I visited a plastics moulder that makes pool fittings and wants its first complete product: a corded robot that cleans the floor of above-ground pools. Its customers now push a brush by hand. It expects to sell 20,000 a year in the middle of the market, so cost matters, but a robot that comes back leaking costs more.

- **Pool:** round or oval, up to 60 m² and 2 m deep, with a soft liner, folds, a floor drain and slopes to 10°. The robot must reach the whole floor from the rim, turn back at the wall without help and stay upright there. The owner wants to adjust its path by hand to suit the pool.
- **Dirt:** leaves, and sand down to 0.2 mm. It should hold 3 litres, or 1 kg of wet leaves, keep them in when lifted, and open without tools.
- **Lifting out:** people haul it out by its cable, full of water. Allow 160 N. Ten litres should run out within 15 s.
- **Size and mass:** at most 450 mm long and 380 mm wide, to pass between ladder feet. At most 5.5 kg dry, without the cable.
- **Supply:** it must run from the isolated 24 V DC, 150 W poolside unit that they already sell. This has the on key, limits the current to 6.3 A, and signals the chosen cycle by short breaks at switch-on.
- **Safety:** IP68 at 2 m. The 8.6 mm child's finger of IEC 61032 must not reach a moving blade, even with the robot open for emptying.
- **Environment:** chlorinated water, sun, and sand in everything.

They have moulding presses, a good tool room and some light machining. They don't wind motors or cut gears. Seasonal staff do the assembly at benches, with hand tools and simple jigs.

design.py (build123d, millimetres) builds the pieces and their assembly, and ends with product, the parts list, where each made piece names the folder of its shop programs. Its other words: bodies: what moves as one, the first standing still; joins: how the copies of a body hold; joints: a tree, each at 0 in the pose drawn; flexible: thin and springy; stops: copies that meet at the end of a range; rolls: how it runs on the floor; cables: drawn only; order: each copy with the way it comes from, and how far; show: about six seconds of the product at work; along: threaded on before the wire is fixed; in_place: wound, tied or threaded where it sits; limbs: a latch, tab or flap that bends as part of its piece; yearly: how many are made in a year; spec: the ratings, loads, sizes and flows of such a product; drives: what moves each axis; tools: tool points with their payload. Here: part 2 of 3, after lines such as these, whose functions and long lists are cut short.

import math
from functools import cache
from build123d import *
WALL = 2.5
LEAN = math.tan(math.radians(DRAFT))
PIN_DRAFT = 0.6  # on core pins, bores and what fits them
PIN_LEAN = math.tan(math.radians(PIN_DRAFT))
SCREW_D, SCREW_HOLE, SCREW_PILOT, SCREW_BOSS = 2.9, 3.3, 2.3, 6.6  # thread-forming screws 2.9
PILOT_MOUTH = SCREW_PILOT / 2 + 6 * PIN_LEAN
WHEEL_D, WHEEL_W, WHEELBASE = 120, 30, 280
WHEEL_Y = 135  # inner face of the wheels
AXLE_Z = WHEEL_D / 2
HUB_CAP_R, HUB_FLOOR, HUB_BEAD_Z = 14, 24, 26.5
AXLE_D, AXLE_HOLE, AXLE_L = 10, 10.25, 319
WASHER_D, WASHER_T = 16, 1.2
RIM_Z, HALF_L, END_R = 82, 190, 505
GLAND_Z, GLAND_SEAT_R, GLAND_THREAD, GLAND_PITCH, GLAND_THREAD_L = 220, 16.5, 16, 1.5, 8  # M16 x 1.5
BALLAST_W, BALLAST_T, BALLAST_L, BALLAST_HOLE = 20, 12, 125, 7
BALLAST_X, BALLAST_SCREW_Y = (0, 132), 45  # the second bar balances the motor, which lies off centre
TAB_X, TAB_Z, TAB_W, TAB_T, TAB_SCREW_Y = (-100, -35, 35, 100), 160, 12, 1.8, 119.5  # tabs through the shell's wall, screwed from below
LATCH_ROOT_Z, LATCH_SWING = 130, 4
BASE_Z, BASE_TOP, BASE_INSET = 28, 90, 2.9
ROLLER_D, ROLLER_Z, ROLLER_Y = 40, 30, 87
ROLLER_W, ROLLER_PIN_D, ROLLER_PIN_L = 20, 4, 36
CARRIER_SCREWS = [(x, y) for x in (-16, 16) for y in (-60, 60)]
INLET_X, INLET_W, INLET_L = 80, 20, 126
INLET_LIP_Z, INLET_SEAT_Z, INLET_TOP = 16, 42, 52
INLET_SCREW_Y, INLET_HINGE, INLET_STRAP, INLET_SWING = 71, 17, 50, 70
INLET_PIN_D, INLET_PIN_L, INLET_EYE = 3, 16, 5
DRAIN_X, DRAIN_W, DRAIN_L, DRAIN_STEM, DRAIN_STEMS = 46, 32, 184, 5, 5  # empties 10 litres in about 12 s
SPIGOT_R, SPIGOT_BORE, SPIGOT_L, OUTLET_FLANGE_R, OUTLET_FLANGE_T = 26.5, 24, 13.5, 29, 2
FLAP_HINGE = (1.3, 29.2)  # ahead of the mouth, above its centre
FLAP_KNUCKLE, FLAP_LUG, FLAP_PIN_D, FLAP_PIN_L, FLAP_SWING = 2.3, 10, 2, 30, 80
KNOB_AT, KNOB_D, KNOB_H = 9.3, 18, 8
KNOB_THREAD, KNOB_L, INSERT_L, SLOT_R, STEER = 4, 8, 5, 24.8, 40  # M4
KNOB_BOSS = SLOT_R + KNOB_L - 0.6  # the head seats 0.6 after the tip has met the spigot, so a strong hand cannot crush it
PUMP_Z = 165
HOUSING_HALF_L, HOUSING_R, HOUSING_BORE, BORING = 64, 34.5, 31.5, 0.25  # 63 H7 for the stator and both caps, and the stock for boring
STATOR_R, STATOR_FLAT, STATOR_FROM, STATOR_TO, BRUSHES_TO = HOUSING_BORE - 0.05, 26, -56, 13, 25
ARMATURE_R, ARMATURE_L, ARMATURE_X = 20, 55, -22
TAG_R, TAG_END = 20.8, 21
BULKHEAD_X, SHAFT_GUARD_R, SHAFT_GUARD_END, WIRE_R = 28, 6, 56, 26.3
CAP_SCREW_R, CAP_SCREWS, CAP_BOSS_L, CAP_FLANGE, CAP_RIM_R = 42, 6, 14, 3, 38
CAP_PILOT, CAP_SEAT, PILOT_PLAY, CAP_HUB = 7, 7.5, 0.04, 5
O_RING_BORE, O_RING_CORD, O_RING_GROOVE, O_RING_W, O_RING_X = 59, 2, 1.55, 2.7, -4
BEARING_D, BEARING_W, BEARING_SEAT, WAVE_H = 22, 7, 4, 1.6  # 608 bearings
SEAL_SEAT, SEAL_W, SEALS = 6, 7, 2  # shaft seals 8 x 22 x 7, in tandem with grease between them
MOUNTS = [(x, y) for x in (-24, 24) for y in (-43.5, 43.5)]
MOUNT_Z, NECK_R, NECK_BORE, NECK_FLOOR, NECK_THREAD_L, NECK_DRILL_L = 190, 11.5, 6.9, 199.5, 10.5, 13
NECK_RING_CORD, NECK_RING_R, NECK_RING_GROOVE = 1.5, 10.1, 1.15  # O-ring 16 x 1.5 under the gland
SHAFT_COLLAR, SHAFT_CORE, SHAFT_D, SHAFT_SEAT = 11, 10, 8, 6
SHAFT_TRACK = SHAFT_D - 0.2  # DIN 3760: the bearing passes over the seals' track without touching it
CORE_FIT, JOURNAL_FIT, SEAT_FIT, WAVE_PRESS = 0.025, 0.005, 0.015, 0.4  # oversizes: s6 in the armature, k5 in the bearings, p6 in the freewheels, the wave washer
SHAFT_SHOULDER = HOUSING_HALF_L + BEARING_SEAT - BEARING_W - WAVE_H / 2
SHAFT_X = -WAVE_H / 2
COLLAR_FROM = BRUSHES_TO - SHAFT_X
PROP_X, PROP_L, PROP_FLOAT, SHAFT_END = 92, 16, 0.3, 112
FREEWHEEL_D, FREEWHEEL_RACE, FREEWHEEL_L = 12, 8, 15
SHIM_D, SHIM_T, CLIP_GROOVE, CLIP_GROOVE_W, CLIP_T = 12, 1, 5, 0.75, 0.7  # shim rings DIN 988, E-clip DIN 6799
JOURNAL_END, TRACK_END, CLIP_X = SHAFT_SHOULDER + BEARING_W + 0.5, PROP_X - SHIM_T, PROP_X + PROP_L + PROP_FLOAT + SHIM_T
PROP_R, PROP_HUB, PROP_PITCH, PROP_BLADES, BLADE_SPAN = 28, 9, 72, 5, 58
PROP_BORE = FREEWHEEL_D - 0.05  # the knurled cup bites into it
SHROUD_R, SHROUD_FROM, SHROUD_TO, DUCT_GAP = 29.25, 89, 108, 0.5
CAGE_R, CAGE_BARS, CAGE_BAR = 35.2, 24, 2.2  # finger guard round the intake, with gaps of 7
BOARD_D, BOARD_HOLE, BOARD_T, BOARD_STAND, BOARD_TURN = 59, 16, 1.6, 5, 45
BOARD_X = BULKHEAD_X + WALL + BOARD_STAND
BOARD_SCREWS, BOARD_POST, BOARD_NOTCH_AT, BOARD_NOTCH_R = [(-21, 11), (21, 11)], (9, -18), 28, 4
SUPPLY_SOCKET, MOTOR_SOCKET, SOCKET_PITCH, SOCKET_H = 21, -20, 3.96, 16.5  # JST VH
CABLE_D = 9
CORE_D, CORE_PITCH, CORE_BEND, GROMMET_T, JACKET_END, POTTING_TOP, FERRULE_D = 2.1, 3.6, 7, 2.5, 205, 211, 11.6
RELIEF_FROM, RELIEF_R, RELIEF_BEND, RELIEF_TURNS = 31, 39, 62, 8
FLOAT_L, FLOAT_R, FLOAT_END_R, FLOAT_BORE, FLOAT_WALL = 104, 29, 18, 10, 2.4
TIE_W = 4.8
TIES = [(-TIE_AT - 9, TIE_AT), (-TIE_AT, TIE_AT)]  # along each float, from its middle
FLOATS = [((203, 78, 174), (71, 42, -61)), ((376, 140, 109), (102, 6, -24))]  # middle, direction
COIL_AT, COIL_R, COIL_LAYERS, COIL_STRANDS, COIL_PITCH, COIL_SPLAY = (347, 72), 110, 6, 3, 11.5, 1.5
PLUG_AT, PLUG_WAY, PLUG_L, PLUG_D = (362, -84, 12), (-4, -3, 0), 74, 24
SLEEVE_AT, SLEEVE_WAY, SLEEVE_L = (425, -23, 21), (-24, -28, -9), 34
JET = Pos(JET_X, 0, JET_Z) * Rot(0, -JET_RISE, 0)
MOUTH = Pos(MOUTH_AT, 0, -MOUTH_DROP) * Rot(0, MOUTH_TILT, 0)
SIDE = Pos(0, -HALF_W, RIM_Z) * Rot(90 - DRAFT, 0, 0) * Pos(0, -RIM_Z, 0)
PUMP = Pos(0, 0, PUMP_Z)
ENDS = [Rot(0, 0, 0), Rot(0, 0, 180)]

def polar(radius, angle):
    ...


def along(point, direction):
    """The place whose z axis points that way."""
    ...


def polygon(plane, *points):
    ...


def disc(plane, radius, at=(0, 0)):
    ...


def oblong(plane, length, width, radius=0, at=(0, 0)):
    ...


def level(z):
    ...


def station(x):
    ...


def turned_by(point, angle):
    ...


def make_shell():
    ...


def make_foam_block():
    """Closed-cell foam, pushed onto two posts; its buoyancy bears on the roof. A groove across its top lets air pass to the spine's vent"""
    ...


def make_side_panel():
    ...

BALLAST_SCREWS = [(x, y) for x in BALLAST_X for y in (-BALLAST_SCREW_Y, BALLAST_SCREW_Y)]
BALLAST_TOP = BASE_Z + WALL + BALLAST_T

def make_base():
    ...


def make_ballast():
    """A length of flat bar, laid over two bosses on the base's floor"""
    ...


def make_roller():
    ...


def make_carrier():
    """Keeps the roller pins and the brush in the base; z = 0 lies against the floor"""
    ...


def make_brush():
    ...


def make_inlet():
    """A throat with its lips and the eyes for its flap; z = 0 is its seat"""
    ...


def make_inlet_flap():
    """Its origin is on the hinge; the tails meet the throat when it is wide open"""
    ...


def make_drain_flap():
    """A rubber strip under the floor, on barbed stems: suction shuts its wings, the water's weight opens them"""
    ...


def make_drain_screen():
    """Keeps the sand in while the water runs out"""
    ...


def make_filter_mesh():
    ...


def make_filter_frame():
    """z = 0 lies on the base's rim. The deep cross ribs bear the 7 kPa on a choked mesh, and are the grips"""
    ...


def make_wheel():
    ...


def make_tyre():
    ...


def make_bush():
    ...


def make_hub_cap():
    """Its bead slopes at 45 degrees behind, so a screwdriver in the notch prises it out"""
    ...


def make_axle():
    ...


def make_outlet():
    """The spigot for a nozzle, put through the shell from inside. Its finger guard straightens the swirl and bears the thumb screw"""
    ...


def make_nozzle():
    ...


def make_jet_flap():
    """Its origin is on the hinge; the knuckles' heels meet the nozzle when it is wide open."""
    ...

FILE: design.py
@cache
def make_thumb_screw():
    with BuildPart() as screw:
        Cylinder(KNOB_D / 2, KNOB_H, align=(Align.CENTER, Align.CENTER, Align.MIN))
        chamfer(screw.edges().filter_by(GeomType.CIRCLE), 1)
        with PolarLocations(KNOB_D / 2 + 0.3, 20):
            Cylinder(0.8, 3 * KNOB_H, mode=Mode.SUBTRACT)
        with BuildSketch(level(KNOB_H)):
            RegularPolygon(4, 6)
        extrude(amount=-1.5, mode=Mode.SUBTRACT)
        extrude(disc(Plane.XY, KNOB_THREAD / 2), amount=-KNOB_L)
    return screw.part


# ---------------------------------------------------------------- pump

CAP_SCREW_PLACES = [polar(CAP_SCREW_R, 360 * k / CAP_SCREWS) for k in range(CAP_SCREWS)]
DUCT_SCREW_PLACES, PLAIN_SCREW_PLACES = CAP_SCREW_PLACES[::2], CAP_SCREW_PLACES[1::2]
BOARD_NOTCHES = [polar(BOARD_NOTCH_AT, angle - BOARD_TURN) for angle in (90, 270)]
CORE_LEAN = math.tan(math.radians(0.5))


def housing_room(depth):
    """One end of the housing's bore as moulded, that deep, with a lead-in for the O-ring."""
    mouth = HOUSING_BORE - BORING
    with BuildPart() as room:
        revolve(polygon(Plane.XY, (HOUSING_HALF_L, 0), (HOUSING_HALF_L, HOUSING_BORE + 0.6), (HOUSING_HALF_L - 2.3, mouth), (HOUSING_HALF_L - depth, mouth - (depth - 2.3) * CORE_LEAN), (HOUSING_HALF_L - depth, 0)), Axis.X)
    return room.part


@cache
def motor_room():
    """The room for the motor, and the shaft's way through the bulkhead. Four ribs stop the stator and clock it by the brush gear's flats."""
    with BuildPart() as room:
        add(ENDS[1] * housing_room(HOUSING_HALF_L + BULKHEAD_X))
        for y in (-12, 12):
            for s in (1, -1):
                extrude(oblong(station(STATOR_TO), 1.6, 10, at=(y, s * (STATOR_FLAT + 2.2))), amount=BULKHEAD_X - STATOR_TO, taper=-PIN_DRAFT, mode=Mode.SUBTRACT)
        extrude(disc(station(SHAFT_GUARD_END), SHAFT_GUARD_R), amount=BULKHEAD_X - SHAFT_GUARD_END, taper=-PIN_DRAFT)
    return room.part


@cache
def board_room():
    """The room for the driver board, which the bulkhead keeps free of brush dust. A tube covers the shaft; the leads come through two windows."""
    floor = BULKHEAD_X + WALL
    with BuildPart() as room:
        add(housing_room(HOUSING_HALF_L - floor))
        extrude(disc(station(SHAFT_GUARD_END), SHAFT_GUARD_R + 1.4), amount=floor - SHAFT_GUARD_END, taper=-PIN_DRAFT, mode=Mode.SUBTRACT)
        for at, radius in (*((at, SCREW_D) for at in BOARD_SCREWS), (BOARD_POST, 1.3)):
            extrude(disc(station(BOARD_X), radius, turned_by(at, BOARD_TURN)), amount=-BOARD_STAND, taper=-1, mode=Mode.SUBTRACT)
        for at in BOARD_SCREWS:
            extrude(disc(station(BOARD_X), PILOT_MOUTH, turned_by(at, BOARD_TURN)), amount=BULKHEAD_X - BOARD_X, taper=PIN_DRAFT)
        for s in (1, -1):
            extrude(oblong(station(floor), 7, 8, 2, (0, s * (WIRE_R - 0.5))), amount=-WALL, taper=1)
    return room.part


def neck_cup():
    """The neck's bore, the recess for the gland's O-ring, and the slot for the cable's cores, which the grommet shuts."""
    with BuildPart() as cup:
        extrude(disc(level(NECK_FLOOR - PUMP_Z), NECK_BORE), amount=GLAND_Z - NECK_FLOOR, taper=-1)
        extrude(disc(level(GLAND_Z - PUMP_Z), NECK_RING_R), amount=-NECK_RING_GROOVE, taper=2)
        extrude(oblong(level(NECK_FLOOR - PUMP_Z), CORE_D + 2.1, CORE_PITCH + CORE_D + 0.7, 1, (0.5, 0)), amount=-5)
    return cup.part


@cache
def housing_blank():
    """The housing as moulded, before it is bored and its neck is tapped."""
    tower, middle = MOUNT_Z - PUMP_Z, HOUSING_HALF_L - CAP_BOSS_L
    with BuildPart() as housing:
        extrude(disc(station(0), HOUSING_R), amount=middle, both=True)
        for end in ENDS:
            extrude(end * disc(station(middle), HOUSING_R), amount=CAP_BOSS_L, taper=PIN_DRAFT)
            for k, at in enumerate(CAP_SCREW_PLACES):  # screw bosses on thin webs
                extrude(end * disc(station(middle), SCREW_BOSS / 2, at), amount=CAP_BOSS_L, taper=1)
                extrude(end * Rot(360 * k / CAP_SCREWS, 0, 0) * oblong(station(middle), 8, 3, at=(HOUSING_R + 2, 0)), amount=CAP_BOSS_L, taper=1)
        extrude(disc(level(GLAND_Z - PUMP_Z), NECK_R), amount=-26, taper=-PIN_DRAFT)
        for x, y in MOUNTS:  # hollow towers, screwed to the shell from below
            extrude(disc(Plane.XY, 6.3, (x, y)), amount=tower, taper=1)
            extrude(oblong(Plane.XY, 2.4, 16, at=(x, y * 0.72)), amount=tower - 3, taper=1)
            extrude(disc(Plane.XY, 4.2, (x, y)), amount=tower - WALL, taper=1, mode=Mode.SUBTRACT)
            extrude(disc(level(tower), 1.95, (x, y)), amount=-WALL, mode=Mode.SUBTRACT)
        add([motor_room(), board_room(), neck_cup()], mode=Mode.SUBTRACT)
        for end in ENDS:
            for at in CAP_SCREW_PLACES:
                extrude(end * disc(station(HOUSING_HALF_L), PILOT_MOUTH, at), amount=2 - CAP_BOSS_L, taper=PIN_DRAFT, mode=Mode.SUBTRACT)
    return housing.part


@cache
def make_motor_housing():
    """The stator is bonded into the bore that also centres its cap. The pumped water cools that wall: about 1 K/W, so 18 K at the motor's loss of 18 W."""
    with BuildPart() as housing:
        add(housing_blank())
        extrude(disc(station(STATOR_TO), HOUSING_BORE), amount=-HOUSING_HALF_L - STATOR_TO, mode=Mode.SUBTRACT)
        extrude(disc(station(HOUSING_HALF_L), HOUSING_BORE), amount=-CAP_SEAT, mode=Mode.SUBTRACT)
        for diameter, depth in ((GLAND_THREAD - GLAND_PITCH, NECK_DRILL_L), (GLAND_THREAD, NECK_THREAD_L)):
            extrude(disc(level(GLAND_Z - PUMP_Z), diameter / 2), amount=-depth, mode=Mode.SUBTRACT)
    return housing.part


@cache
def cap_blank():
    """The cap as moulded; x = 0 lies on the housing. The bearing goes in from inside, the seals from outside, and a step centres the duct."""
    seat, pilot, hollow, step = BEARING_D / 2, HOUSING_BORE + BORING, HOUSING_BORE - 3.3, CAGE_R - 0.1
    nose = SEAL_SEAT + SEALS * SEAL_W + 0.8
    with BuildPart() as cap:
        with BuildSketch(station(0)):
            Circle(CAP_RIM_R)
            for k in range(CAP_SCREWS // 2):
                SlotCenterToCenter(2 * CAP_SCREW_R, 8.5, rotation=360 * k / CAP_SCREWS)
            Circle(HOUSING_BORE, mode=Mode.SUBTRACT)
            with Locations(*CAP_SCREW_PLACES):
                Circle(SCREW_HOLE / 2, mode=Mode.SUBTRACT)
        extrude(amount=CAP_FLANGE)
        revolve(polygon(Plane.XY, (-CAP_PILOT, pilot - 0.1), (0, pilot), (0, step), (CAP_FLANGE + 0.6, step), (CAP_FLANGE + 1.1, step - 0.5), (CAP_FLANGE + 1.1, hollow + 1), (14, seat + 5.5),
                        (nose - 1, seat + 2.7), (nose, seat + 1.8), (nose, seat + 0.4), (nose - 0.8, seat), (SEAL_SEAT, seat - 0.13), (SEAL_SEAT, seat - 2.3), (BEARING_SEAT, seat - 2.3),
                        (BEARING_SEAT, seat - BORING - 0.1), (0.7 - CAP_HUB, seat - BORING), (-CAP_HUB, seat + 0.45), (-CAP_HUB, seat + 2.4), (11.5, seat + 2.6), (11.5, seat + 4),
                        (1.5, hollow - 0.2), (-CAP_PILOT, hollow)), Axis.X)
    return cap.part


@cache
def make_motor_cap():
    """Pilot, O-ring groove and bearing seat are turned in one chucking. The ring seals radially, so the screws only keep the cap in."""
    pilot, root, (near, far) = HOUSING_BORE - PILOT_PLAY / 2, HOUSING_BORE - O_RING_GROOVE, (O_RING_X + s * O_RING_W / 2 for s in (1, -1))
    with BuildPart() as cap:
        add(cap_blank())
        revolve(polygon(Plane.XY, (-CAP_PILOT, pilot - 0.5), (0.5 - CAP_PILOT, pilot), (far, pilot), (far, root), (near, root), (near, pilot), (0, pilot), (0, pilot + 1), (-CAP_PILOT, pilot + 1)), Axis.X, mode=Mode.SUBTRACT)
        extrude(disc(station(-CAP_HUB), BEARING_D / 2), amount=CAP_HUB + BEARING_SEAT, mode=Mode.SUBTRACT)  # H7 for a 608 bearing
    return cap.part


@cache
def make_shaft():
    """Hardened and ground for the seals' lips. Each seat is smaller than the one behind it, and the collar stops the armature."""
    core, collar, journal, track, seat = (d / 2 for d in (SHAFT_CORE + CORE_FIT, SHAFT_COLLAR, SHAFT_D + JOURNAL_FIT, SHAFT_TRACK, SHAFT_SEAT + SEAT_FIT))
    half = [(SHAFT_SHOULDER - 1.5, collar), (SHAFT_SHOULDER, collar - 0.75), (SHAFT_SHOULDER, journal), (JOURNAL_END, journal), (JOURNAL_END, track), (TRACK_END - 0.8, track), (TRACK_END, track - 0.3), (TRACK_END, seat),
            (CLIP_X, seat), (CLIP_X, CLIP_GROOVE / 2), (CLIP_X + CLIP_GROOVE_W, CLIP_GROOVE / 2), (CLIP_X + CLIP_GROOVE_W, seat), (SHAFT_END - 0.5, seat), (SHAFT_END, seat - 0.5), (SHAFT_END, 0)]
    with BuildPart() as shaft:
        revolve(polygon(Plane.XY, *[(-x, r) for x, r in half[::-1]], *half), Axis.X)
        revolve(polygon(Plane.XY, (-SHAFT_SHOULDER, core), (COLLAR_FROM, core), (COLLAR_FROM, collar + 1), (-SHAFT_SHOULDER, collar + 1)), Axis.X, mode=Mode.SUBTRACT)
    return shaft.part


def blade_section(angle, low, high, reach):
    """A radial cut through a blade, between low and high about its middle surface."""
    x = PROP_L / 2 - PROP_PITCH * angle / 360
    return Rot(angle, 0, 0) * polygon(Plane.XY, (x + low, PROP_HUB - 1), (x + high, PROP_HUB - 1), (x + high, reach), (x + low, reach))


@cache
def propeller_blank():
    """The propeller as moulded, before it is bored."""
    with BuildPart() as blade:
        shares = [(k - 3) / 3 for k in range(7)]
        loft([blade_section(s * BLADE_SPAN / 2, -(half := 1.5 - 0.85 * s * s), half, PROP_R - 2.5 * s**4) for s in shares])
    with BuildPart() as propeller:
        revolve(polygon(Plane.XY, (0, 0), (0, PROP_HUB - 0.1), (PROP_L / 2, PROP_HUB), (PROP_L, PROP_HUB - 0.1), (PROP_L, 0)), Axis.X)
        add([Rot(360 * k / PROP_BLADES, 0, 0) * blade.part for k in range(PROP_BLADES)])
        bore, lip = PROP_BORE / 2 - BORING, FREEWHEEL_RACE / 2 + 0.3
        revolve(polygon(Plane.XY, (0, 0), (0, bore + 0.65), (1, bore), (FREEWHEEL_L, bore - FREEWHEEL_L * PIN_LEAN), (FREEWHEEL_L, lip), (PROP_L, lip), (PROP_L, 0)), Axis.X, mode=Mode.SUBTRACT)
    return propeller.part


@cache
def make_propeller():
    """It is driven only when it blows outward; the lip at the end of its bore then bears on the freewheel."""
    with BuildPart() as propeller:
        add(propeller_blank())
        extrude(disc(station(0), PROP_BORE / 2), amount=FREEWHEEL_L, mode=Mode.SUBTRACT)
    return propeller.part


def duct_body(grow, beyond=0):
    """The water's way from the bell mouth past the propeller to the outlet, grown outward."""
    r, outlet = SHROUD_R + grow, PUMP.inverse() * JET * station(-WALL - OUTLET_FLANGE_T - DUCT_GAP).location
    with BuildPart() as body:
        revolve(polygon(Plane.XY, (SHROUD_FROM - beyond, 0), (SHROUD_FROM - beyond, r + 2.6 + beyond), (SHROUD_FROM + 2, r + 1), (SHROUD_FROM + 5, r + 0.25), (SHROUD_TO, r), (SHROUD_TO, 0)), Axis.X)
        loft([disc(station(SHROUD_TO), r), disc(Plane(outlet), SPIGOT_BORE + grow)])
    return body.part


DUCT_FOOT, BELL_R = HOUSING_HALF_L + CAP_FLANGE, SHROUD_R + WALL + 2.6


@cache
def make_duct():
    """The shroud stands on a cage of bars, which keeps fingers from the propeller while the top is off."""
    ring = DUCT_FOOT + WALL
    with BuildPart() as bar:
        revolve(Rot(-5, 0, 0) * polygon(Plane.XY, (ring, CAGE_R), (ring, CAP_RIM_R - 0.2), (SHROUD_FROM + 2, BELL_R + 2.2), (SHROUD_FROM + 7, SHROUD_R + 2), (SHROUD_FROM + 2, SHROUD_R + 2), (SHROUD_FROM, BELL_R)), Axis.X, 10)
        extrude(oblong(station(ring), 20, CAGE_BAR, at=(CAGE_R, 0)), amount=SHROUD_TO - ring, taper=PIN_DRAFT, mode=Mode.INTERSECT)
    with BuildPart() as duct:
        with BuildSketch(station(DUCT_FOOT)):
            Circle(CAP_RIM_R)
            for at in DUCT_SCREW_PLACES:
                SlotCenterPoint([v / 2 for v in at], at, 8.5)
            Circle(CAGE_R, mode=Mode.SUBTRACT)
            with Locations(*DUCT_SCREW_PLACES):
                Circle(SCREW_HOLE / 2, mode=Mode.SUBTRACT)
        extrude(amount=WALL)
        add(duct_body(WALL))
        add([Rot(360 * k / CAGE_BARS, 0, 0) * bar.part for k in range(CAGE_BARS)])
        add(duct_body(0), mode=Mode.SUBTRACT)
    return duct.part


def flatted(x, radius, flat):
    with BuildSketch(station(x)) as sketch:
        Circle(radius)
        Rectangle(2 * radius + 2, 2 * flat, mode=Mode.INTERSECT)
    return sketch.sketch


@cache
def make_stator():
    with BuildPart() as stator:
        extrude(flatted(STATOR_FROM, STATOR_R, STATOR_FLAT), amount=STATOR_TO - STATOR_FROM)
        extrude(flatted(STATOR_FROM, STATOR_R - 3, STATOR_FLAT - 3), amount=STATOR_TO - STATOR_FROM, mode=Mode.SUBTRACT)
        with BuildSketch(station(ARMATURE_X)):  # the two ferrite magnets
            Circle(STATOR_R - 2.9)
            Rectangle(2 * STATOR_R, 2 * ARMATURE_R - 3, mode=Mode.INTERSECT)
            Circle(ARMATURE_R + 0.6, mode=Mode.SUBTRACT)
        extrude(amount=ARMATURE_L / 2 + 3, both=True)
    return stator.part


@cache
def make_brush_gear():
    with BuildPart() as gear:
        extrude(flatted(STATOR_TO - 2, STATOR_R - 3, STATOR_FLAT - 3), amount=4)
        extrude(disc(station(STATOR_TO - 2), ARMATURE_R - 1.5), amount=4, mode=Mode.SUBTRACT)
        for s in (1, -1):
            extrude(oblong(station(STATOR_TO + 2), 14, 9, at=(s * 20, 0)), amount=BRUSHES_TO - STATOR_TO - 3)  # brush box
            extrude(oblong(station(STATOR_TO + 4), 4, 6, at=(s * 13.1, 0)), amount=6)  # carbon brush
            extrude(oblong(station(STATOR_TO + 2), 0.8, 3.6, at=(s * CORE_PITCH / 2, -TAG_R)), amount=TAG_END - STATOR_TO - 2)  # solder tag
        extrude(oblong(station(STATOR_TO + 2), 15, 3.6, at=(0, TAG_R)), amount=7)  # bimetal protector, in series with a brush
    return gear.part


@cache
def make_armature():
    start, stop, bore = ARMATURE_X - ARMATURE_L / 2, ARMATURE_X + ARMATURE_L / 2, SHAFT_CORE / 2
    with BuildPart() as armature:
        revolve(polygon(Plane.XY, (start - 7, bore), (start - 7, 13), (start - 4, 17), (start, 17.5), (start, ARMATURE_R), (stop, ARMATURE_R), (stop, 17.5), (stop + 4, 17), (stop + 7, 13), (stop + 9, 11),
                        (BRUSHES_TO, 11), (BRUSHES_TO, bore)), Axis.X)
        with BuildSketch(station(start)):  # the mouths of the winding slots
            with PolarLocations(ARMATURE_R, 12):
                Rectangle(4, 2)
        extrude(amount=ARMATURE_L, mode=Mode.SUBTRACT)
    return armature.part


@cache
def make_driver_board():
    with BuildPart() as board:
        with BuildSketch():
            Circle(BOARD_D / 2)
            Circle(BOARD_HOLE / 2, mode=Mode.SUBTRACT)
            with Locations(*BOARD_SCREWS):
                Circle(1.6, mode=Mode.SUBTRACT)
            with Locations(*BOARD_NOTCHES):  # for the leads
                Circle(BOARD_NOTCH_R, mode=Mode.SUBTRACT)
            for ways, y in ((3, SUPPLY_SOCKET), (2, MOTOR_SOCKET)):
                with Locations((0, y)), GridLocations(SOCKET_PITCH, 1, ways, 1):
                    Circle(0.85, mode=Mode.SUBTRACT)
        extrude(amount=BOARD_T)
    return board.part


def make_socket(ways):
    """A JST VH header with its keyed plug pushed home; z = 0 lies on the board."""
    with BuildPart() as socket:
        extrude(oblong(Plane.XY, ways * SOCKET_PITCH - 0.1, 8.5, at=(0, -0.5)), amount=3.2)
        extrude(oblong(level(3.2), ways * SOCKET_PITCH - 0.1, 5.8, at=(0, -0.5)), amount=SOCKET_H - 3.2)
        extrude(oblong(level(3.2), (ways - 1) * SOCKET_PITCH + 1, 2, at=(0, 2.7)), amount=8)  # latch
    return socket.part


@cache
def make_core_grommet():
    """Squeezed into the neck and round both cores, it keeps the resin in until that has set."""
    with BuildPart() as grommet:
        extrude(disc(Plane.XY, NECK_BORE + 0.2), amount=GROMMET_T)
        with Locations((0, -CORE_PITCH / 2), (0, CORE_PITCH / 2)):
            Hole(CORE_D / 2 - 0.15)
    return grommet.part


FERRULE_L = GLAND_Z - GLAND_THREAD_L - JACKET_END


@cache
def make_potting():
    """Buries the end of the jacket and each core, so that no water creeps along the cable; z = 0 is the neck's floor."""
    with BuildPart() as potting:
        extrude(disc(Plane.XY, NECK_BORE), amount=POTTING_TOP - NECK_FLOOR, taper=-1)
        for diameter, depth in ((GLAND_THREAD - GLAND_PITCH, NECK_DRILL_L), (GLAND_THREAD, NECK_THREAD_L)):
            extrude(disc(level(POTTING_TOP - NECK_FLOOR), diameter / 2), amount=GLAND_Z - depth - POTTING_TOP)
        split(bisect_by=level(GROMMET_T))
        extrude(disc(level(JACKET_END - NECK_FLOOR), FERRULE_D / 2), amount=FERRULE_L, mode=Mode.SUBTRACT)
        with Locations((0, -CORE_PITCH / 2), (0, CORE_PITCH / 2)):
            Hole(CORE_D / 2)
    return potting.part


# ---------------------------------------------------------------- cable

@cache
def make_float_half(lipped):
    """Half a float with its cable tube; z = 0 is the seam, where a lip locates the two for welding."""
    length, wall, tube = FLOAT_L / 2, FLOAT_WALL, FLOAT_BORE / 2
    split_r = FLOAT_R - wall / 2
    seam = [(FLOAT_R - wall + 0.05, -2), (split_r - 0.05, -2), (split_r - 0.05, 0)] if lipped else [(FLOAT_R - wall, 2.1), (split_r, 2.1), (split_r, 0)]
    with BuildPart() as half:
        with BuildSketch(Plane.XZ) as section:
            with BuildLine():
                TangentArc((FLOAT_R - 0.4, 0), (FLOAT_END_R, length), tangent=(-LEAN, 1))
                Polyline((FLOAT_END_R, length), (tube + 0.5, length), (tube, 0), (tube + 1.8, 0), (tube + 2.5, length - wall), (FLOAT_END_R - wall + 0.8, length - wall))
                inside = TangentArc((FLOAT_R - wall - 0.4, 2.1), (FLOAT_END_R - wall + 0.8, length - wall), tangent=(-1.5 * LEAN, 1))
                Polyline(*([inside @ 0] if lipped else []), *[(r - 0.4, z) for r, z in seam], (FLOAT_R - 0.4, 0))
            make_face()
            fillet([v for v in section.vertices() if abs(v.Y - length) < 0.01 and v.X > tube + 3], 5)
            fillet([v for v in section.vertices() if abs(v.Y - length + wall) < 0.01 and v.X > tube + 4], 2.6)
        revolve(axis=Axis.Z)
    return half.part


def make_float_cup():
    return make_float_half(False)


def make_float_lid():
    return make_float_half(True)


def relief_place(run):
    """The place on the strain relief's bent axis, run mm above the shell."""
    angle = math.degrees(max(run - RELIEF_FROM, 0) / RELIEF_R)
    return Pos(RELIEF_R, 0, min(run, RELIEF_FROM)) * Rot(0, angle, 0) * Pos(-RELIEF_R, 0, 0)


RELIEF_L = RELIEF_FROM + RELIEF_R * math.radians(RELIEF_BEND)


@cache
def make_gland():
    """A cable gland M16 x 1.5 with a spiral bend guard, bent as the cable pulls it."""
    start, stop, steps = 24, RELIEF_L - 5, 12 * RELIEF_TURNS
    with BuildPart() as gland:
        revolve(polygon(Plane.XZ, (0, -GLAND_THREAD_L), (GLAND_THREAD / 2, -GLAND_THREAD_L), (GLAND_THREAD / 2, 0), (12, 0), (12, 2), (11.2, 2.5), (12, 3), (12, 6), (10.5, 6.5), (10.5, 26), (9.5, 27), (0, 27)), Axis.Z)
        with BuildPart():
            with BuildSketch(level(7.5)):
                RegularPolygon(12.7, 6)
            extrude(amount=12)
            revolve(polygon(Plane.XZ, (0, 7.5), (11, 7.5), (13, 8.8), (13, 18.2), (11, 19.5), (0, 19.5)), Axis.Z, mode=Mode.INTERSECT)
        ring = Plane(relief_place(RELIEF_L - 4))
        extrude(disc(ring, 8.8), amount=4.5, both=True)
        coil = Edge.make_spline([(relief_place(start + (stop - start) * k / steps) * Pos(*polar(7.5 - 1.1 * k / steps, 30 * k))).position for k in range(steps + 1)])
        sweep(disc(Plane(coil @ 0, z_dir=coil % 0), 1.9), coil)
        extrude(disc(level(-GLAND_THREAD_L), CABLE_D / 2), amount=GLAND_THREAD_L + 27, mode=Mode.SUBTRACT)
        extrude(disc(ring, CABLE_D / 2 + 0.3), amount=4.6, both=True, mode=Mode.SUBTRACT)
    return gland.part


@cache
def make_plug():
    """A sealed two-pin cable plug with a fluted coupling nut and a stepped nose; the cable enters at z = 0."""
    r = PLUG_D / 2
    with BuildPart() as plug:
        revolve(polygon(Plane.XZ, (0, 0), (7, 0), (9, 3), (10.3, 20), (10.3, 46), (r, 47), (r, 62), (r - 1.5, 63), (r - 1.5, 64), (r - 2, 64.5), (r - 1.5, 65), (r - 1.5, 66), (8.5, 66), (8.5, 69), (7.5, 69.5), (7.5, PLUG_L), (6, PLUG_L), (6, 66), (0, 66)), Axis.Z)
        with BuildSketch(level(47)):
            with PolarLocations(r + 0.4, 12, 15):
                Circle(1.3)
        extrude(amount=11, mode=Mode.SUBTRACT)
        with BuildSketch(level(66)):
            with PolarLocations(2.5, 2):
                Circle(0.9)
            with Locations((0, 5.8)):
                Rectangle(1.6, 1.6)  # key
        extrude(amount=7)
    return plug.part


@cache
def make_sleeve():
    with BuildPart() as sleeve:
        Cylinder(CABLE_D / 2 + 1.3, SLEEVE_L)
        chamfer(sleeve.edges().filter_by(GeomType.CIRCLE), 0.8)
        Hole(CABLE_D / 2)
    return sleeve.part


@cache
def make_cable_tie():
    with BuildPart() as tie:
        Cylinder(CABLE_D / 2 + 1.2, TIE_W)
        with Locations((0, CABLE_D / 2 + 2)):
            Box(5.5, 4, TIE_W + 1.4)
        Hole(CABLE_D / 2)
    return tie.part


# ---------------------------------------------------------------- standard parts

@cache
def make_tapping_screw(d, length):
    head, high = 1.9 * d, 0.83 * d
    with BuildPart() as screw:
        revolve(polygon(Plane.XZ, (0, -length), (0.1 * d, -length), (d / 2, 0.8 * d - length), (d / 2, 0), (head / 2, 0), (head / 2, 0.58 * high), (0.33 * head, high), (0, high)), Axis.Z)
        with BuildSketch(level(high)):
            Rectangle(d, 0.22 * d)
            Rectangle(0.22 * d, d)
        extrude(amount=-high / 2, mode=Mode.SUBTRACT)
    return screw.part


@cache
def make_axle_screw():
    with BuildPart() as screw:
        revolve(polygon(Plane.XZ, (0, -8), (1.55, -8), (2, -7.5), (2, 0), (3.8, 0), (3.8, 0.35), (3.4, 0.9), (1.55, 2.2), (0, 2.2)), Axis.Z)
        with BuildSketch(level(2.2)):
            RegularPolygon(1.25, 6, major_radius=False)
        extrude(amount=-1.3, mode=Mode.SUBTRACT)
    return screw.part


@cache
def make_ring(bore, outside, height):
    with BuildPart() as ring:
        extrude(disc(Plane.XY, outside / 2), amount=height)
        Hole(bore / 2)
    return ring.part


@cache
def make_bearing_ring(seat, race):
    middle = BEARING_W / 2
    with BuildPart() as ring:
        revolve(polygon(Plane.XZ, (seat, 0), (seat, BEARING_W), (race, BEARING_W), (race, middle + 0.5), (race + 0.5, middle + 0.3), (race + 0.5, middle - 0.3), (race, middle - 0.5), (race, 0)), Axis.Z)
    return ring.part


@cache
def make_pin(d, length):
    with BuildPart() as pin:
        extrude(disc(Plane.XY, d / 2), amount=length)
        chamfer(pin.edges().filter_by(GeomType.CIRCLE), d / 10)
    return pin.part


@cache
def make_grooved_pin(d, length, start, stop):
    with BuildPart() as pin:
        add(make_pin(d, length))
        with BuildSketch(level(start)):
            with PolarLocations(d / 2, 3):
                Rectangle(d / 8, d / 8, rotation=45)
        extrude(amount=stop - start, mode=Mode.SUBTRACT)
    return pin.part


@cache
def make_insert():
    with BuildPart() as insert:
        extrude(disc(Plane.XY, KNOB_THREAD / 2 + 0.5), amount=-INSERT_L)
        Hole(KNOB_THREAD / 2)
    return insert.part


@cache
def make_clip():
    with BuildPart() as clip:
        with BuildSketch():
            Circle(5.5)
            Circle(CLIP_GROOVE / 2, mode=Mode.SUBTRACT)
            Rectangle(6, 0.82 * CLIP_GROOVE, align=(Align.MIN, Align.CENTER), mode=Mode.SUBTRACT)
        extrude(amount=CLIP_T)
    return clip.part


@cache
def make_o_ring(bore, cord):
    with BuildPart() as ring:
        Torus((bore + cord) / 2, cord / 2)
    return ring.part


@cache
def make_shaft_seal():
    """Its air side lies on z = 0; the sprung lip faces the water."""
    case = [(0.93, 0), (1, 0.1), (1, 0.9), (0.93, 1), (0.76, 1), (0.72, 0.95), (0.72, 0.28)]
    lip = [(0.3, 0.28), (0.25, 0.42), (0.3, 0.56), (0.3, 0.76), (0.36, 0.8), (0.36, 0.88), (0.3, 0.95), (0.23, 0.95), ((SHAFT_TRACK - SHAFT_D) / 2 / SEAL_W, 0.72), (0.205, 0.28), (0.22, 0)]
    with BuildPart() as seal:
        with BuildSketch(Plane.XZ):
            Polygon(*[(SHAFT_D / 2 + a * SEAL_W, b * SEAL_W) for a, b in case + lip], align=None)
            with Locations((SHAFT_D / 2 + 0.34 * SEAL_W, 0.66 * SEAL_W)):
                Circle(0.07 * SEAL_W)
        revolve(axis=Axis.Z)
    return seal.part


@cache
def make_wave_washer():
    wave = (WAVE_H + WAVE_PRESS - 0.3) / 2
    rims = [Edge.make_spline([(*polar(r, a), wave + polar(wave, 3 * a)[0]) for a in range(0, 360, 10)], periodic=True) for r in (7.9, 10.8)]
    with BuildPart() as washer:
        extrude(Face.make_surface_from_curves(*rims), amount=0.3, dir=(0, 0, 1))
    return washer.part


# ---------------------------------------------------------------- assembly

def relief_point(run):
    place = Pos(0, 0, GLAND_Z) * relief_place(run)
    return ["top", list(place.position), list(Plane(place).z_dir)]


def on_float(index, run):
    middle, way = (Vector(v) for v in FLOATS[index])
    return middle + way.normalized() * run


def coil_point(turns):
    """A point of the coiled cable: clockwise, layer by layer from the top, inward and outward in turn."""
    layer, strand = divmod(turns, COIL_STRANDS)
    across = min(max(strand - 0.5, 0), COIL_STRANDS - 1)
    radius = COIL_R - CABLE_D * (COIL_STRANDS - 1 - across if layer % 2 else across)
    above = COIL_LAYERS - 1 - layer - (max(strand - COIL_STRANDS + 0.25, 0) * 4 if layer < COIL_LAYERS - 1 else 0)
    c, s = polar(1, -20 - 360 * turns)
    return ["frame", [COIL_AT[0] + radius * c, COIL_AT[1] + radius * s, CABLE_D / 2 + above * (COIL_PITCH + COIL_SPLAY * s)], [s, -c, 0]]


def coil_tie(angle):
    """A twist tie round the coil's strands."""
    c, s = polar(1, angle)
    top, outside, inside = CABLE_D + (COIL_LAYERS - 1) * (COIL_PITCH + COIL_SPLAY * s) + 0.6, COIL_R + CABLE_D / 2 + 0.6, COIL_R - (COIL_STRANDS - 0.5) * CABLE_D - 0.6
    corners = [(outside, 5, 0, 1), (outside, top - 5, 0, 1), (outside - 5, top, -1, 0), (inside + 5, top, -1, 0), (inside, top - 5, 0, -1), (inside, 5, 0, -1)]
    return [["frame", [COIL_AT[0] + r * c, COIL_AT[1] + r * s, z], [out * c, out * s, up]] for r, z, out, up in corners]


def sleeve_point(run):
    return ["frame", list(Vector(SLEEVE_AT) + Vector(SLEEVE_WAY).normalized() * run), list(SLEEVE_WAY)]


UP, DOWN, X, Y = (0, 0, 1), (0, 0, -1), (1, 0, 0), (0, 1, 0)
TO_X = Rot(0, 90, 0)
CORNERS = [(x, side) for side in (-1, 1) for x in (-WHEELBASE / 2, WHEELBASE / 2)]
HUBS = [Pos(x, side * WHEEL_Y, AXLE_Z) * Rot(-90 * side, 0, 0) for x, side in CORNERS]
WHEEL_TURNS = [Rot(0, 0, angle) for angle in (0, -20, 0, -20)]
AXLE_END = AXLE_L / 2 - WHEEL_Y
INLETS = [end * Pos(INLET_X, 0, INLET_SEAT_Z) for end in ENDS]
INLET_HINGES = [inlet * Pos(INLET_HINGE, 0, INLET_TOP - INLET_SEAT_Z + 1) for inlet in INLETS]
JETS = [end * JET for end in ENDS]
FLAP_HINGES = [jet * MOUTH * Pos(FLAP_HINGE[0], 0, FLAP_HINGE[1]) for jet in JETS]
CAPS = [PUMP * end * Pos(HOUSING_HALF_L, 0, 0) for end in ENDS]
SHAFT_ENDS = [PUMP * Pos(SHAFT_X, 0, 0) * end for end in ENDS]
BOARD = PUMP * station(BOARD_X).location * Rot(0, 0, BOARD_TURN)
PLUG_FACE = BOARD_X + BOARD_T + SOCKET_H
FLOAT_PLACES = [along(*row) for row in FLOATS]

if __name__ == "__main__":
    screw, short_screw = (make_tapping_screw(SCREW_D, length) for length in (13, 9.5))
    assembly = Compound(children=[
        Pos(0, 0, 0) * make_base(),  # Base-1
        Pos(0, 0, 0) * make_shell(),  # Shell-1
        *[end * SIDE * make_side_panel() for end in ENDS],  # Side panel
        *[end * Pos(x, -TAB_SCREW_Y, TAB_Z) * Rot(180, 0, 0) * short_screw for end in ENDS for x in TAB_X],  # Panel screw
        *[end * make_foam_block() for end in ENDS],  # Foam block
        *[Pos(x, 0, BALLAST_TOP - BALLAST_T / 2) * make_ballast() for x in BALLAST_X],  # Ballast
        *[Pos(*at, BALLAST_TOP) * make_ring(3.2, 9, 0.8) for at in BALLAST_SCREWS],  # Ballast washer
        *[Pos(*at, BALLAST_TOP + 0.8) * short_screw for at in BALLAST_SCREWS],  # Ballast screw
        *[Pos(x, 0, AXLE_Z) * Rot(90, 0, 0) * make_axle() for x in (-WHEELBASE / 2, WHEELBASE / 2)],  # Axle
        *[hub * turn * make_wheel() for hub, turn in zip(HUBS, WHEEL_TURNS)],  # Wheel
        *[hub * make_tyre() for hub in HUBS],  # Tyre
        *[hub * make_bush() for hub in HUBS],  # Bush
        *[hub * Pos(0, 0, HUB_FLOOR) * make_hub_cap() for hub in HUBS],  # Hub cap
        *[hub * Pos(0, 0, AXLE_END) * make_ring(4.3, WASHER_D, WASHER_T) for hub in HUBS],  # Axle washer
        *[hub * Pos(0, 0, AXLE_END + WASHER_T) * make_axle_screw() for hub in HUBS],  # Axle screw
        *[end * Pos(0, ROLLER_W / 2 - ROLLER_Y, ROLLER_Z) * Rot(90, 0, 0) * make_roller() for end in ENDS],  # Roller
        *[end * Pos(0, ROLLER_PIN_L / 2 - ROLLER_Y, ROLLER_Z) * Rot(90, 0, 0) * make_pin(ROLLER_PIN_D, ROLLER_PIN_L) for end in ENDS],  # Roller pin
        Pos(0, 0, BASE_Z) * make_carrier(),  # Carrier-1

        Pos(0, 0, BASE_Z) * make_brush(),  # Brush-1
        *[Pos(*at, BASE_Z - WALL) * Rot(180, 0, 0) * screw for at in CARRIER_SCREWS],  # Carrier screw
        *[inlet * make_inlet() for inlet in INLETS],  # Inlet
        *[hinge * make_inlet_flap() for hinge in INLET_HINGES],  # Inlet flap
        *[hinge * end * Pos(0, INLET_STRAP + INLET_EYE, 0) * Rot(90, 0, 0) * make_grooved_pin(INLET_PIN_D, INLET_PIN_L, 0, INLET_PIN_L / 4) for hinge in INLET_HINGES for end in ENDS],  # Inlet pin
        *[inlet * Pos(0, y, WALL) * screw for inlet in INLETS for y in (-INLET_SCREW_Y, INLET_SCREW_Y)],  # Inlet screw
        *[end * Pos(DRAIN_X, 0, BASE_Z) * make_drain_flap() for end in ENDS],  # Drain flap
        *[end * Pos(DRAIN_X, 0, BASE_Z + WALL) * make_drain_screen() for end in ENDS],  # Drain screen
        Pos(0, 0, BASE_TOP) * make_filter_frame(),  # Filter frame-1
        Pos(0, 0, BASE_TOP) * make_filter_mesh(),  # Filter mesh-1
        *[jet * make_outlet() for jet in JETS],  # Outlet
        *[jet * make_nozzle() for jet in JETS],  # Nozzle
        *[jet * Pos(KNOB_AT, 0, KNOB_BOSS) * make_insert() for jet in JETS],  # Insert
        *[jet * Pos(KNOB_AT, 0, SLOT_R + KNOB_L) * make_thumb_screw() for jet in JETS],  # Thumb screw
        *[hinge * make_jet_flap() for hinge in FLAP_HINGES],  # Jet flap
        *[hinge * Pos(0, FLAP_PIN_L / 2, 0) * Rot(90, 0, 0) * make_grooved_pin(FLAP_PIN_D, FLAP_PIN_L, FLAP_PIN_L / 3, 2 * FLAP_PIN_L / 3) for hinge in FLAP_HINGES],  # Flap pin
        PUMP * make_motor_housing(),  # Motor housing-1
        *[Pos(*at, MOUNT_Z - WALL) * Rot(180, 0, 0) * make_tapping_screw(3.5, 13) for at in MOUNTS],  # Motor screw
        PUMP * make_stator(),  # Motor stator-1
        PUMP * make_brush_gear(),  # Motor brush gear-1
        PUMP * make_armature(),  # Motor armature-1
        SHAFT_ENDS[0] * make_shaft(),  # Shaft-1
        *[end * Pos(SHAFT_SHOULDER, 0, 0) * TO_X * make_bearing_ring(SHAFT_D / 2, 6.25) for end in SHAFT_ENDS],  # Bearing inner ring
        *[end * Pos(SHAFT_SHOULDER, 0, 0) * TO_X * make_bearing_ring(BEARING_D / 2, 6.3) for end in SHAFT_ENDS],  # Bearing outer ring
        CAPS[0] * Pos(BEARING_SEAT - WAVE_H - WAVE_PRESS / 2, 0, 0) * TO_X * make_wave_washer(),  # Wave washer-1
        *[cap * make_motor_cap() for cap in CAPS],  # Motor cap
        *[cap * Pos(SEAL_SEAT + k * SEAL_W, 0, 0) * TO_X * make_shaft_seal() for cap in CAPS for k in range(SEALS)],  # Shaft seal
        *[cap * Pos(O_RING_X, 0, 0) * TO_X * make_o_ring(O_RING_BORE, O_RING_CORD) for cap in CAPS],  # O-ring
        *[cap * Pos(CAP_FLANGE, *at) * TO_X * screw for cap in CAPS for at in PLAIN_SCREW_PLACES],  # Cap screw
        *[end * Pos(PROP_X, 0, 0) * make_propeller() for end in SHAFT_ENDS],  # Propeller
        *[end * Pos(PROP_X, 0, 0) * TO_X * make_ring(FREEWHEEL_RACE + 0.04, FREEWHEEL_D, FREEWHEEL_L) for end in SHAFT_ENDS],  # Freewheel cup
        *[end * Pos(PROP_X, 0, 0) * TO_X * make_ring(SHAFT_SEAT, FREEWHEEL_RACE, PROP_L + PROP_FLOAT) for end in SHAFT_ENDS],  # Freewheel inner ring
        *[end * Pos(x, 0, 0) * TO_X * make_ring(SHAFT_SEAT + 0.05, SHIM_D, SHIM_T) for end in SHAFT_ENDS for x in (TRACK_END, CLIP_X - SHIM_T)],  # Propeller washer
        *[end * Pos(CLIP_X, 0, 0) * TO_X * make_clip() for end in SHAFT_ENDS],  # Propeller clip
        *[PUMP * end * make_duct() for end in ENDS],  # Duct
        *[cap * Pos(CAP_FLANGE + WALL, *at) * TO_X * make_tapping_screw(SCREW_D, 16) for cap in CAPS for at in DUCT_SCREW_PLACES],  # Duct screw
        BOARD * make_driver_board(),  # Driver board-1
        *[BOARD * Pos(*at, BOARD_T) * short_screw for at in BOARD_SCREWS],  # Board screw
        BOARD * Pos(0, SUPPLY_SOCKET, BOARD_T) * make_socket(3),  # Supply connector-1
        BOARD * Pos(0, MOTOR_SOCKET, BOARD_T) * make_socket(2),  # Motor connector-1
        Pos(0, 0, NECK_FLOOR) * make_core_grommet(),  # Core grommet-1
        Pos(0, 0, NECK_FLOOR) * make_potting(),  # Potting-1
        Pos(0, 0, JACKET_END) * make_ring(CABLE_D, FERRULE_D, FERRULE_L),  # Cable ferrule-1
        Pos(0, 0, GLAND_Z - NECK_RING_GROOVE / 2) * make_o_ring(GLAND_THREAD, NECK_RING_CORD),  # Gland O-ring-1
        Pos(0, 0, GLAND_Z) * make_gland(),  # Cable gland-1
        *[place * make_float_cup() for place in FLOAT_PLACES],  # Float cup
        *[place * Rot(180, 0, 0) * make_float_lid() for place in FLOAT_PLACES],  # Float lid
        *[place * Pos(0, 0, run) * make_cable_tie() for place, runs in zip(FLOAT_PLACES, TIES) for run in runs],  # Cable tie
        along(SLEEVE_AT, SLEEVE_WAY) * make_sleeve(),  # Splice sleeve-1
        along(PLUG_AT, PLUG_WAY) * make_plug(),  # Plug-1
    ])


def copies(name, *numbers):
    return [f"{name}-{n}" for n in numbers]


def made(name, material, finish):
    return {name: {"folder": name.lower().replace(" ", "_"), "material": material, "finish": finish}}


def put(names, way, travel):
    return {"put": names, "from": list(way), "travel": travel}


def way(place, direction):
    return list((place * Pos(*direction)).position - place.position)


def thread(male, d, pitch, start, stop):
    return {"male": male, "d": d, "pitch": pitch, "from": start, "to": stop}


def hinge(name, on, place, axis, **more):
    return {"name": name, "type": "hinge", "on": on, "moves": name, "at": list(place.position), "axis": way(place, axis), **more}


def wheel_steps(n):
    out = (0, CORNERS[n - 1][1], 0)
    return [
        {"group": f"wheel {n}", "steps": [{"put": [f"Wheel-{n}"]}, put([f"Bush-{n}"], (0, -out[1], 0), 30), put([f"Tyre-{n}"], out, 35)]},
        put([f"@wheel {n}"], out, 40), put([f"Axle washer-{n}"], out, 15), put([f"Axle screw-{n}"], out, 20), put([f"Hub cap-{n}"], out, 15),
    ]


def inlet_steps(n):
    side = way(INLETS[n - 1], Y)
    return [
        {"group": f"inlet {n}", "steps": [{"put": [f"Inlet-{n}"]}, put([f"Inlet flap-{n}"], UP, 20), put([f"Inlet pin-{2 * n - 1}"], side, 30), put([f"Inlet pin-{2 * n}"], [-v for v in side], 30)]},
        put([f"@inlet {n}"], UP, 90), put(copies("Inlet screw", 2 * n - 1, 2 * n), UP, 20),
    ]


def cap_steps(n):
    out, back = way(CAPS[n - 1], X), way(CAPS[n - 1], (-1, 0, 0))
    spring = [put(["Wave washer-1"], back, 20)] if n == 1 else []
    return [
        put([f"Bearing outer ring-{n}", f"Bearing inner ring-{n}"], out, 60),
        {"group": f"cap {n}", "steps": [{"put": [f"Motor cap-{n}"]}, put([f"O-ring-{n}"], back, 10), *spring, *(put([f"Shaft seal-{k}"], out, 20) for k in (2 * n - 1, 2 * n))]},
        put([f"@cap {n}"], out, 60),  # over a sleeve that guards the seals' lips
        put(copies("Cap screw", *range(3 * n - 2, 3 * n + 1)), out, 20),
    ]


def propeller_steps(n):
    out, back = way(CAPS[n - 1], X), way(CAPS[n - 1], (-1, 0, 0))
    return [
        put([f"Propeller washer-{2 * n - 1}"], out, 25),
        {"group": f"propeller {n}", "steps": [{"put": [f"Propeller-{n}"]}, put([f"Freewheel cup-{n}", f"Freewheel inner ring-{n}"], back, 20)]},
        put([f"@propeller {n}"], out, 30), put([f"Propeller washer-{2 * n}"], out, 10), put([f"Propeller clip-{n}"], UP, 15),
        put([f"Duct-{n}"], out, 60), put(copies("Duct screw", *range(3 * n - 2, 3 * n + 1)), out, 20),
    ]


def nozzle_steps(n):
    out, up = way(JETS[n - 1], X), way(JETS[n - 1], UP)
    return [
        {"group": f"nozzle {n}", "steps": [{"put": [f"Nozzle-{n}"]}, put([f"Insert-{n}"], up, 10), put([f"Jet flap-{n}"], out, 15), put([f"Flap pin-{n}"], Y, 40)]},
        put([f"@nozzle {n}"], out, 40), put([f"Thumb screw-{n}"], up, 15),
    ]


def side_steps(n):
    out = way(ENDS[n - 1], (0, -1, 0))
    return [put([f"Side panel-{n}"], out, 25), put(copies("Panel screw", *range(4 * n - 3, 4 * n + 1)), DOWN, 20), put([f"Outlet-{n}"], way(JETS[n - 1], (-1, 0, 0)), 25)]


def to_socket(y, z, pin):
    """A lead's way through the board's notch, and in half a turn to its pin; it is cut to this length and plugged in while the cap is off."""
    start, stop = Vector(PLUG_FACE, y, PUMP_Z + z), (BOARD * Pos(*pin, BOARD_T + SOCKET_H)).position
    across = stop - start
    crown = (start + stop) / 2 + Vector(across.length / 2, 0, 0)
    return [["top", [BOARD_X - 1, y, PUMP_Z + z], X], ["top", list(start), X], ["top", list(crown), list(across.normalized())], ["top", list(stop), (-1, 0, 0)]]


def supply_core(side):
    """One core from the end of the jacket in the potting, over the stator's flat and through the bulkhead, to the supply connector."""
    y, high = side * CORE_PITCH / 2, NECK_FLOOR - CORE_BEND
    return [["top", [0, y, JACKET_END], DOWN], ["top", [0, y, NECK_FLOOR], DOWN], ["top", [CORE_BEND, y, high], X], ["top", [STATOR_TO + 2, y, high], X],
            *to_socket(y, WIRE_R, (-side * SOCKET_PITCH, SUPPLY_SOCKET))]


def motor_lead(side):
    y = side * CORE_PITCH / 2
    return [["top", [TAG_END, y, PUMP_Z - TAG_R], X], *to_socket(y, -WIRE_R, (-side * SOCKET_PITCH / 2, MOTOR_SOCKET))]


MOTOR = "double-ended permanent-magnet DC motor kit 63 mm, stack 55, 24 V 130 W, 3000 rpm, with thermal protector 120 C"
FREEWHEEL = "sealed roller freewheel with plain bearings and hardened inner ring, 6 x 12 x 15, knurled cup, stainless, 1.5 N m"
WHEELS = ["near wheel A", "near wheel B", "far wheel A", "far wheel B"]
TOP = {"Shell": 1, "Side panel": 2, "Panel screw": 8, "Foam block": 2, "Outlet": 2, "Motor housing": 1, "Motor screw": 4, "Motor stator": 1, "Motor brush gear": 1, "Bearing outer ring": 2, "Wave washer": 1,
       "Motor cap": 2, "Shaft seal": 4, "O-ring": 2, "Cap screw": 6, "Duct": 2, "Duct screw": 6, "Driver board": 1, "Board screw": 2, "Supply connector": 1, "Motor connector": 1,
       "Core grommet": 1, "Potting": 1, "Cable ferrule": 1, "Gland O-ring": 1, "Cable gland": 1, "Float cup": 1, "Float lid": 1, "Cable tie": 2}
STAINLESS = {"material": "stainless steel 316", "finish": "stainless steel"}
BLUE, CABLE_BLUE, WHITE, BLACK = "#1f78e0 plastic", "#2a7fd8 plastic", "#ecebf2 plastic", "#161616 plastic"

product = {
    "name": "Above-ground pool cleaning robot",
    "yearly": 20000,
    "pieces": {
        **made("Base", "ASA", "#1c62b8 plastic"),
        **made("Shell", "ASA", WHITE),
        **made("Side panel", "ASA", WHITE),
        **made("Wheel", "PP", BLUE),
        **made("Tyre", "TPE", "black rubber"),
        **made("Bush", "acetal (POM)", WHITE),
        **made("Hub cap", "acetal (POM)", BLACK),
        **made("Roller", "acetal (POM)", BLACK),
        **made("Carrier", "ABS", BLACK),
        **made("Inlet", "ABS", BLACK),
        **made("Inlet flap", "acetal (POM)", WHITE),  # sinks, so it falls shut under water
        **made("Drain flap", "rubber EPDM", "black rubber"),
        **made("Filter frame", "PP", BLUE),
        **made("Outlet", "ABS", BLACK),
        **made("Nozzle", "ASA", BLACK),
        **made("Jet flap", "acetal (POM)", BLACK),
        **made("Motor housing", "PBT-GF30", "dark grey plastic"),
        **made("Motor cap", "PBT-GF30", "dark grey plastic"),
        **made("Propeller", "PBT-GF30", BLUE),  # doesn't swell in water, so it keeps its grip on the freewheel
        **made("Duct", "ABS", "grey plastic"),
        **made("Core grommet", "rubber EPDM", "black rubber"),
        **made("Foam block", "foam", "white foam"),  # closed-cell expanded polypropylene
        **made("Float cup", "PP", BLACK),
        **made("Float lid", "PP", BLACK),
        **made("Filter mesh", "fabric", "white fabric"),  # woven polyester, 180 micron, drawn as a plain sheet
        **made("Drain screen", "fabric", "white fabric"),  # the same mesh
        "Axle": {"folder": "axle", **STAINLESS},
        "Ballast": {"folder": "ballast", **STAINLESS},
        "Shaft": {"folder": "shaft", "material": "stainless steel 420", "finish": "stainless steel"},
        "Driver board": {"folder": "driver_board", "material": "FR4", "finish": "green"},
        **{name: {"bought": "TAPPING 2.9x13", **STAINLESS} for name in ("Carrier screw", "Inlet screw", "Cap screw")},
        "Duct screw": {"bought": "TAPPING 2.9x16", **STAINLESS},
        **{name: {"bought": "TAPPING 2.9x9.5", **STAINLESS} for name in ("Panel screw", "Board screw", "Ballast screw")},
        "Motor screw": {"bought": "TAPPING 3.5x13", **STAINLESS},
        "Axle screw": {"bought": "ISO7380 M4x8", **STAINLESS},
        "Axle washer": {"bought": "penny washer M4, 16 x 1.2, stainless", **STAINLESS, "grams": 1.8},
        "Roller pin": {"bought": "ISO2338 4x36", **STAINLESS},
        "Inlet pin": {"bought": "grooved pin 3 x 16, a quarter of its length grooved, stainless", **STAINLESS, "grams": 0.9},
        "Flap pin": {"bought": "grooved pin 2 x 30, the middle third grooved, ISO 8742, stainless", **STAINLESS, "grams": 0.7},
        "Ballast washer": {"bought": "large washer ISO7093 M3, 9 x 0.8, stainless", **STAINLESS, "grams": 0.4},
        "Propeller washer": {"bought": "shim ring 6 x 12 x 1, stainless, DIN 988", **STAINLESS, "grams": 0.7},
        "Propeller clip": {"bought": "DIN6799 5", **STAINLESS},
        "Freewheel cup": {"bought": FREEWHEEL, "material": "stainless steel 420", "finish": "stainless steel", "grams": 4.5},
        "Freewheel inner ring": {"bought": FREEWHEEL, "material": "stainless steel 420", "finish": "stainless steel", "grams": 2.7},
        "Insert": {"bought": "INSERT M4x5"},
        "Thumb screw": {"bought": "knurled thumb screw M4 x 8, stainless, plastic head 18", "material": "stainless steel 316", "finish": BLACK, "grams": 4, "threads": [thread(True, KNOB_THREAD, 0.7, [0, 0, 0], [0, 0, -KNOB_L])]},
        "Brush": {"bought": "nylon strip brush 116 x 27, plastic back 6 x 6", "material": "PA6", "finish": BLACK, "grams": 9},
        "Motor stator": {"bought": MOTOR, "material": "steel", "finish": "zinc steel", "grams": 530},
        "Motor brush gear": {"bought": MOTOR, "material": "bakelite", "finish": "brown plastic", "grams": 35},
        "Motor armature": {"bought": MOTOR, "material": "steel", "finish": "copper", "grams": 550},  # the masses of the three are estimates
        "Bearing inner ring": {"bought": "BEARING 608"},
        "Bearing outer ring": {"bought": "BEARING 608"},
        "Wave washer": {"bought": "wave spring washer for bearing 608, 21.6 x 15.8 x 0.3, 2.4 high, 60 N at 1.6", "material": "spring steel", "finish": "bright steel", "grams": 0.4, "flexible": True},  # three times the propeller's thrust of 19 N
        "Shaft seal": {"bought": "rotary shaft seal 8 x 22 x 7, type A, nbr, stainless spring", "material": "rubber", "finish": "black rubber", "grams": 5.1},
        "O-ring": {"bought": f"ORING {O_RING_BORE}x{O_RING_CORD}", "material": "rubber NBR"},
        "Gland O-ring": {"bought": f"ORING {GLAND_THREAD}x{NECK_RING_CORD}", "material": "rubber NBR"},
        "Supply connector": {"bought": "JST VH 3-way header and keyed plug, 10 A", "material": "PA6", "finish": WHITE, "grams": 2},
        "Motor connector": {"bought": "JST VH 2-way header and keyed plug, 10 A", "material": "PA6", "finish": WHITE, "grams": 1.5},
        "Potting": {"bought": "epoxy potting resin", "material": "epoxy", "finish": BLACK, "grams": 1.1},
        # Crimped over the jacket and the cable's aramid cord, which is doubled back; it bears on the gland's end, so a pull passes by the resin and the cores
        "Cable ferrule": {"bought": "crimp ferrule for 9 mm cable, 11.6 x 7, stainless, 400 N", **STAINLESS, "grams": 2.3},
        "Cable gland": {"bought": "cable gland M16 x 1.5 with spiral bend guard, nylon, IP68", "material": "PA6", "finish": BLACK, "grams": 16, "threads": [thread(True, GLAND_THREAD, GLAND_PITCH, [0, 0, 0], [0, 0, -GLAND_THREAD_L])]},
        "Cable tie": {"bought": "cable tie 4.8 x 200, nylon, 220 N", "material": "pa66", "finish": WHITE, "grams": 0.3, "flexible": True},
        "Splice sleeve": {"bought": "adhesive-lined heat-shrink sleeve 12 mm", "material": "rubber", "finish": "black rubber", "grams": 2},
        "Plug": {"bought": "sealed round cable plug, 2 pins, keyed, with coupling nut, 24 V 10 A", "material": "PA6", "finish": BLACK, "grams": 35},
    },
    "bodies": {
        "frame": ["Base-1"],
        "top": [f"{piece}-{n}" for piece, count in TOP.items() for n in range(1, count + 1)],
        **{name: [f"{piece}-{n}" for piece in ("Wheel", "Tyre", "Bush", "Hub cap")] for n, name in enumerate(WHEELS, 1)},
        "pump": ["Shaft-1", "Motor armature-1", *copies("Bearing inner ring", 1, 2), *copies("Freewheel inner ring", 1, 2), *copies("Propeller washer", 1, 2, 3, 4), *copies("Propeller clip", 1, 2)],
        **{f"propeller {n}": [f"Propeller-{n}", f"Freewheel cup-{n}"] for n in (1, 2)},
        **{f"roller {n}": [f"Roller-{n}"] for n in (1, 2)},
        **{f"inlet flap {n}": [f"Inlet flap-{n}"] for n in (1, 2)},
        **{f"nozzle {n}": [f"Nozzle-{n}", f"Insert-{n}", f"Flap pin-{n}"] for n in (1, 2)},
        **{f"thumb screw {n}": [f"Thumb screw-{n}"] for n in (1, 2)},
        **{f"jet flap {n}": [f"Jet flap-{n}"] for n in (1, 2)},
    },
    "joins": [
        *([f"{piece}-{n}", f"Wheel-{n}", how] for n in (1, 2, 3, 4) for piece, how in (("Bush", "press"), ("Tyre", "press"), ("Hub cap", "snap"))),
        *([f"Inlet pin-{n}", f"Inlet-{(n + 1) // 2}", "press"] for n in (1, 2, 3, 4)),
        *(join for n in (1, 2) for join in (
            [f"Drain flap-{n}", "Base-1", "snap"], [f"Drain screen-{n}", "Base-1", "glue"],
            [f"Insert-{n}", f"Nozzle-{n}", "press"], [f"Flap pin-{n}", f"Nozzle-{n}", "press"], [f"Float lid-{n}", f"Float cup-{n}", "weld"],
            [f"Foam block-{n}", "Shell-1", "press"], [f"Freewheel cup-{n}", f"Propeller-{n}", "press"], [f"Freewheel inner ring-{n}", "Shaft-1", "press"],
            [f"Bearing inner ring-{n}", "Shaft-1", "press"])),
        *([f"Shaft seal-{n}", f"Motor cap-{(n + 1) // 2}", "press"] for n in (1, 2, 3, 4)),
        *([f"Axle screw-{n}", f"Axle-{2 - n % 2}", "glue"] for n in (1, 2, 3, 4)),  # medium-strength thread locker
        ["Motor armature-1", "Shaft-1", "press"],
        ["Motor stator-1", "Motor housing-1", "glue"],  # heat-conducting epoxy over both its rounds, 85 cm2
        ["Filter frame-1", "Filter mesh-1", "overmould"],
        ["Filter frame-1", "Base-1", "rests"],  # the shell's ribs keep it down
        ["Supply connector-1", "Driver board-1", "solder"],  # only the header is soldered, its plug pulls off; the two are one piece
        ["Motor connector-1", "Driver board-1", "solder"],
        ["Core grommet-1", "Motor housing-1", "press"],
        ["Potting-1", "Motor housing-1", "glue"],
        ["Cable ferrule-1", "Potting-1", "glue"],
    ],
    "joints": [
        {**hinge("top", "frame", Pos(0, 0, RIM_Z), UP, range=[0, 40], after={"latch 1": LATCH_SWING, "latch 2": LATCH_SWING}, comes_out=True, holds_by="hand"), "type": "slide"},  # latched when down; lifts off by hand, unguided once past the base's rim
        hinge("pump", "top", PUMP, X),
        # Each freewheel locks when the shaft turns right-handed about that end's outward axis, and lets its propeller stand behind the shut flap otherwise
        *(hinge(f"propeller {n}", "pump", end * Pos(PROP_X + PROP_L / 2, 0, 0), X) for n, end in enumerate(SHAFT_ENDS, 1)),
        *(hinge(name, "frame", Pos(hub.position), Y) for name, hub in zip(WHEELS, HUBS)),
        *(joint for n, end in enumerate(ENDS, 1) for joint in (
            hinge(f"roller {n}", "frame", end * Pos(0, -ROLLER_Y, ROLLER_Z), Y),
            hinge(f"inlet flap {n}", "frame", INLET_HINGES[n - 1], Y, range=[0, INLET_SWING], holds_by="load"),
            hinge(f"nozzle {n}", "top", JETS[n - 1], X, range=[-STEER, STEER], after={f"thumb screw {n}": 180}, holds_by=[f"Thumb screw-{n}", f"Outlet-{n}"]),
            {**hinge(f"thumb screw {n}", f"nozzle {n}", JETS[n - 1] * Pos(KNOB_AT, 0, SLOT_R), UP, range=[0, 4320], comes_out=True), "type": "screw", "pitch": 0.7},
            hinge(f"jet flap {n}", f"nozzle {n}", FLAP_HINGES[n - 1], (0, -1, 0), range=[0, FLAP_SWING], holds_by="load"))),
    ],
    "stops": [stop for n in (1, 2) for stop in (
        *({"joint": f"inlet flap {n}", "at": at, "between": [f"Inlet flap-{n}", f"Inlet-{n}"]} for at in (0, INLET_SWING)),
        *({"joint": f"jet flap {n}", "at": at, "between": [f"Jet flap-{n}", f"Nozzle-{n}"]} for at in (0, FLAP_SWING)),
        *({"joint": f"nozzle {n}", "at": at, "between": [f"Thumb screw-{n}", f"Outlet-{n}"]} for at in (-STEER, STEER)))],
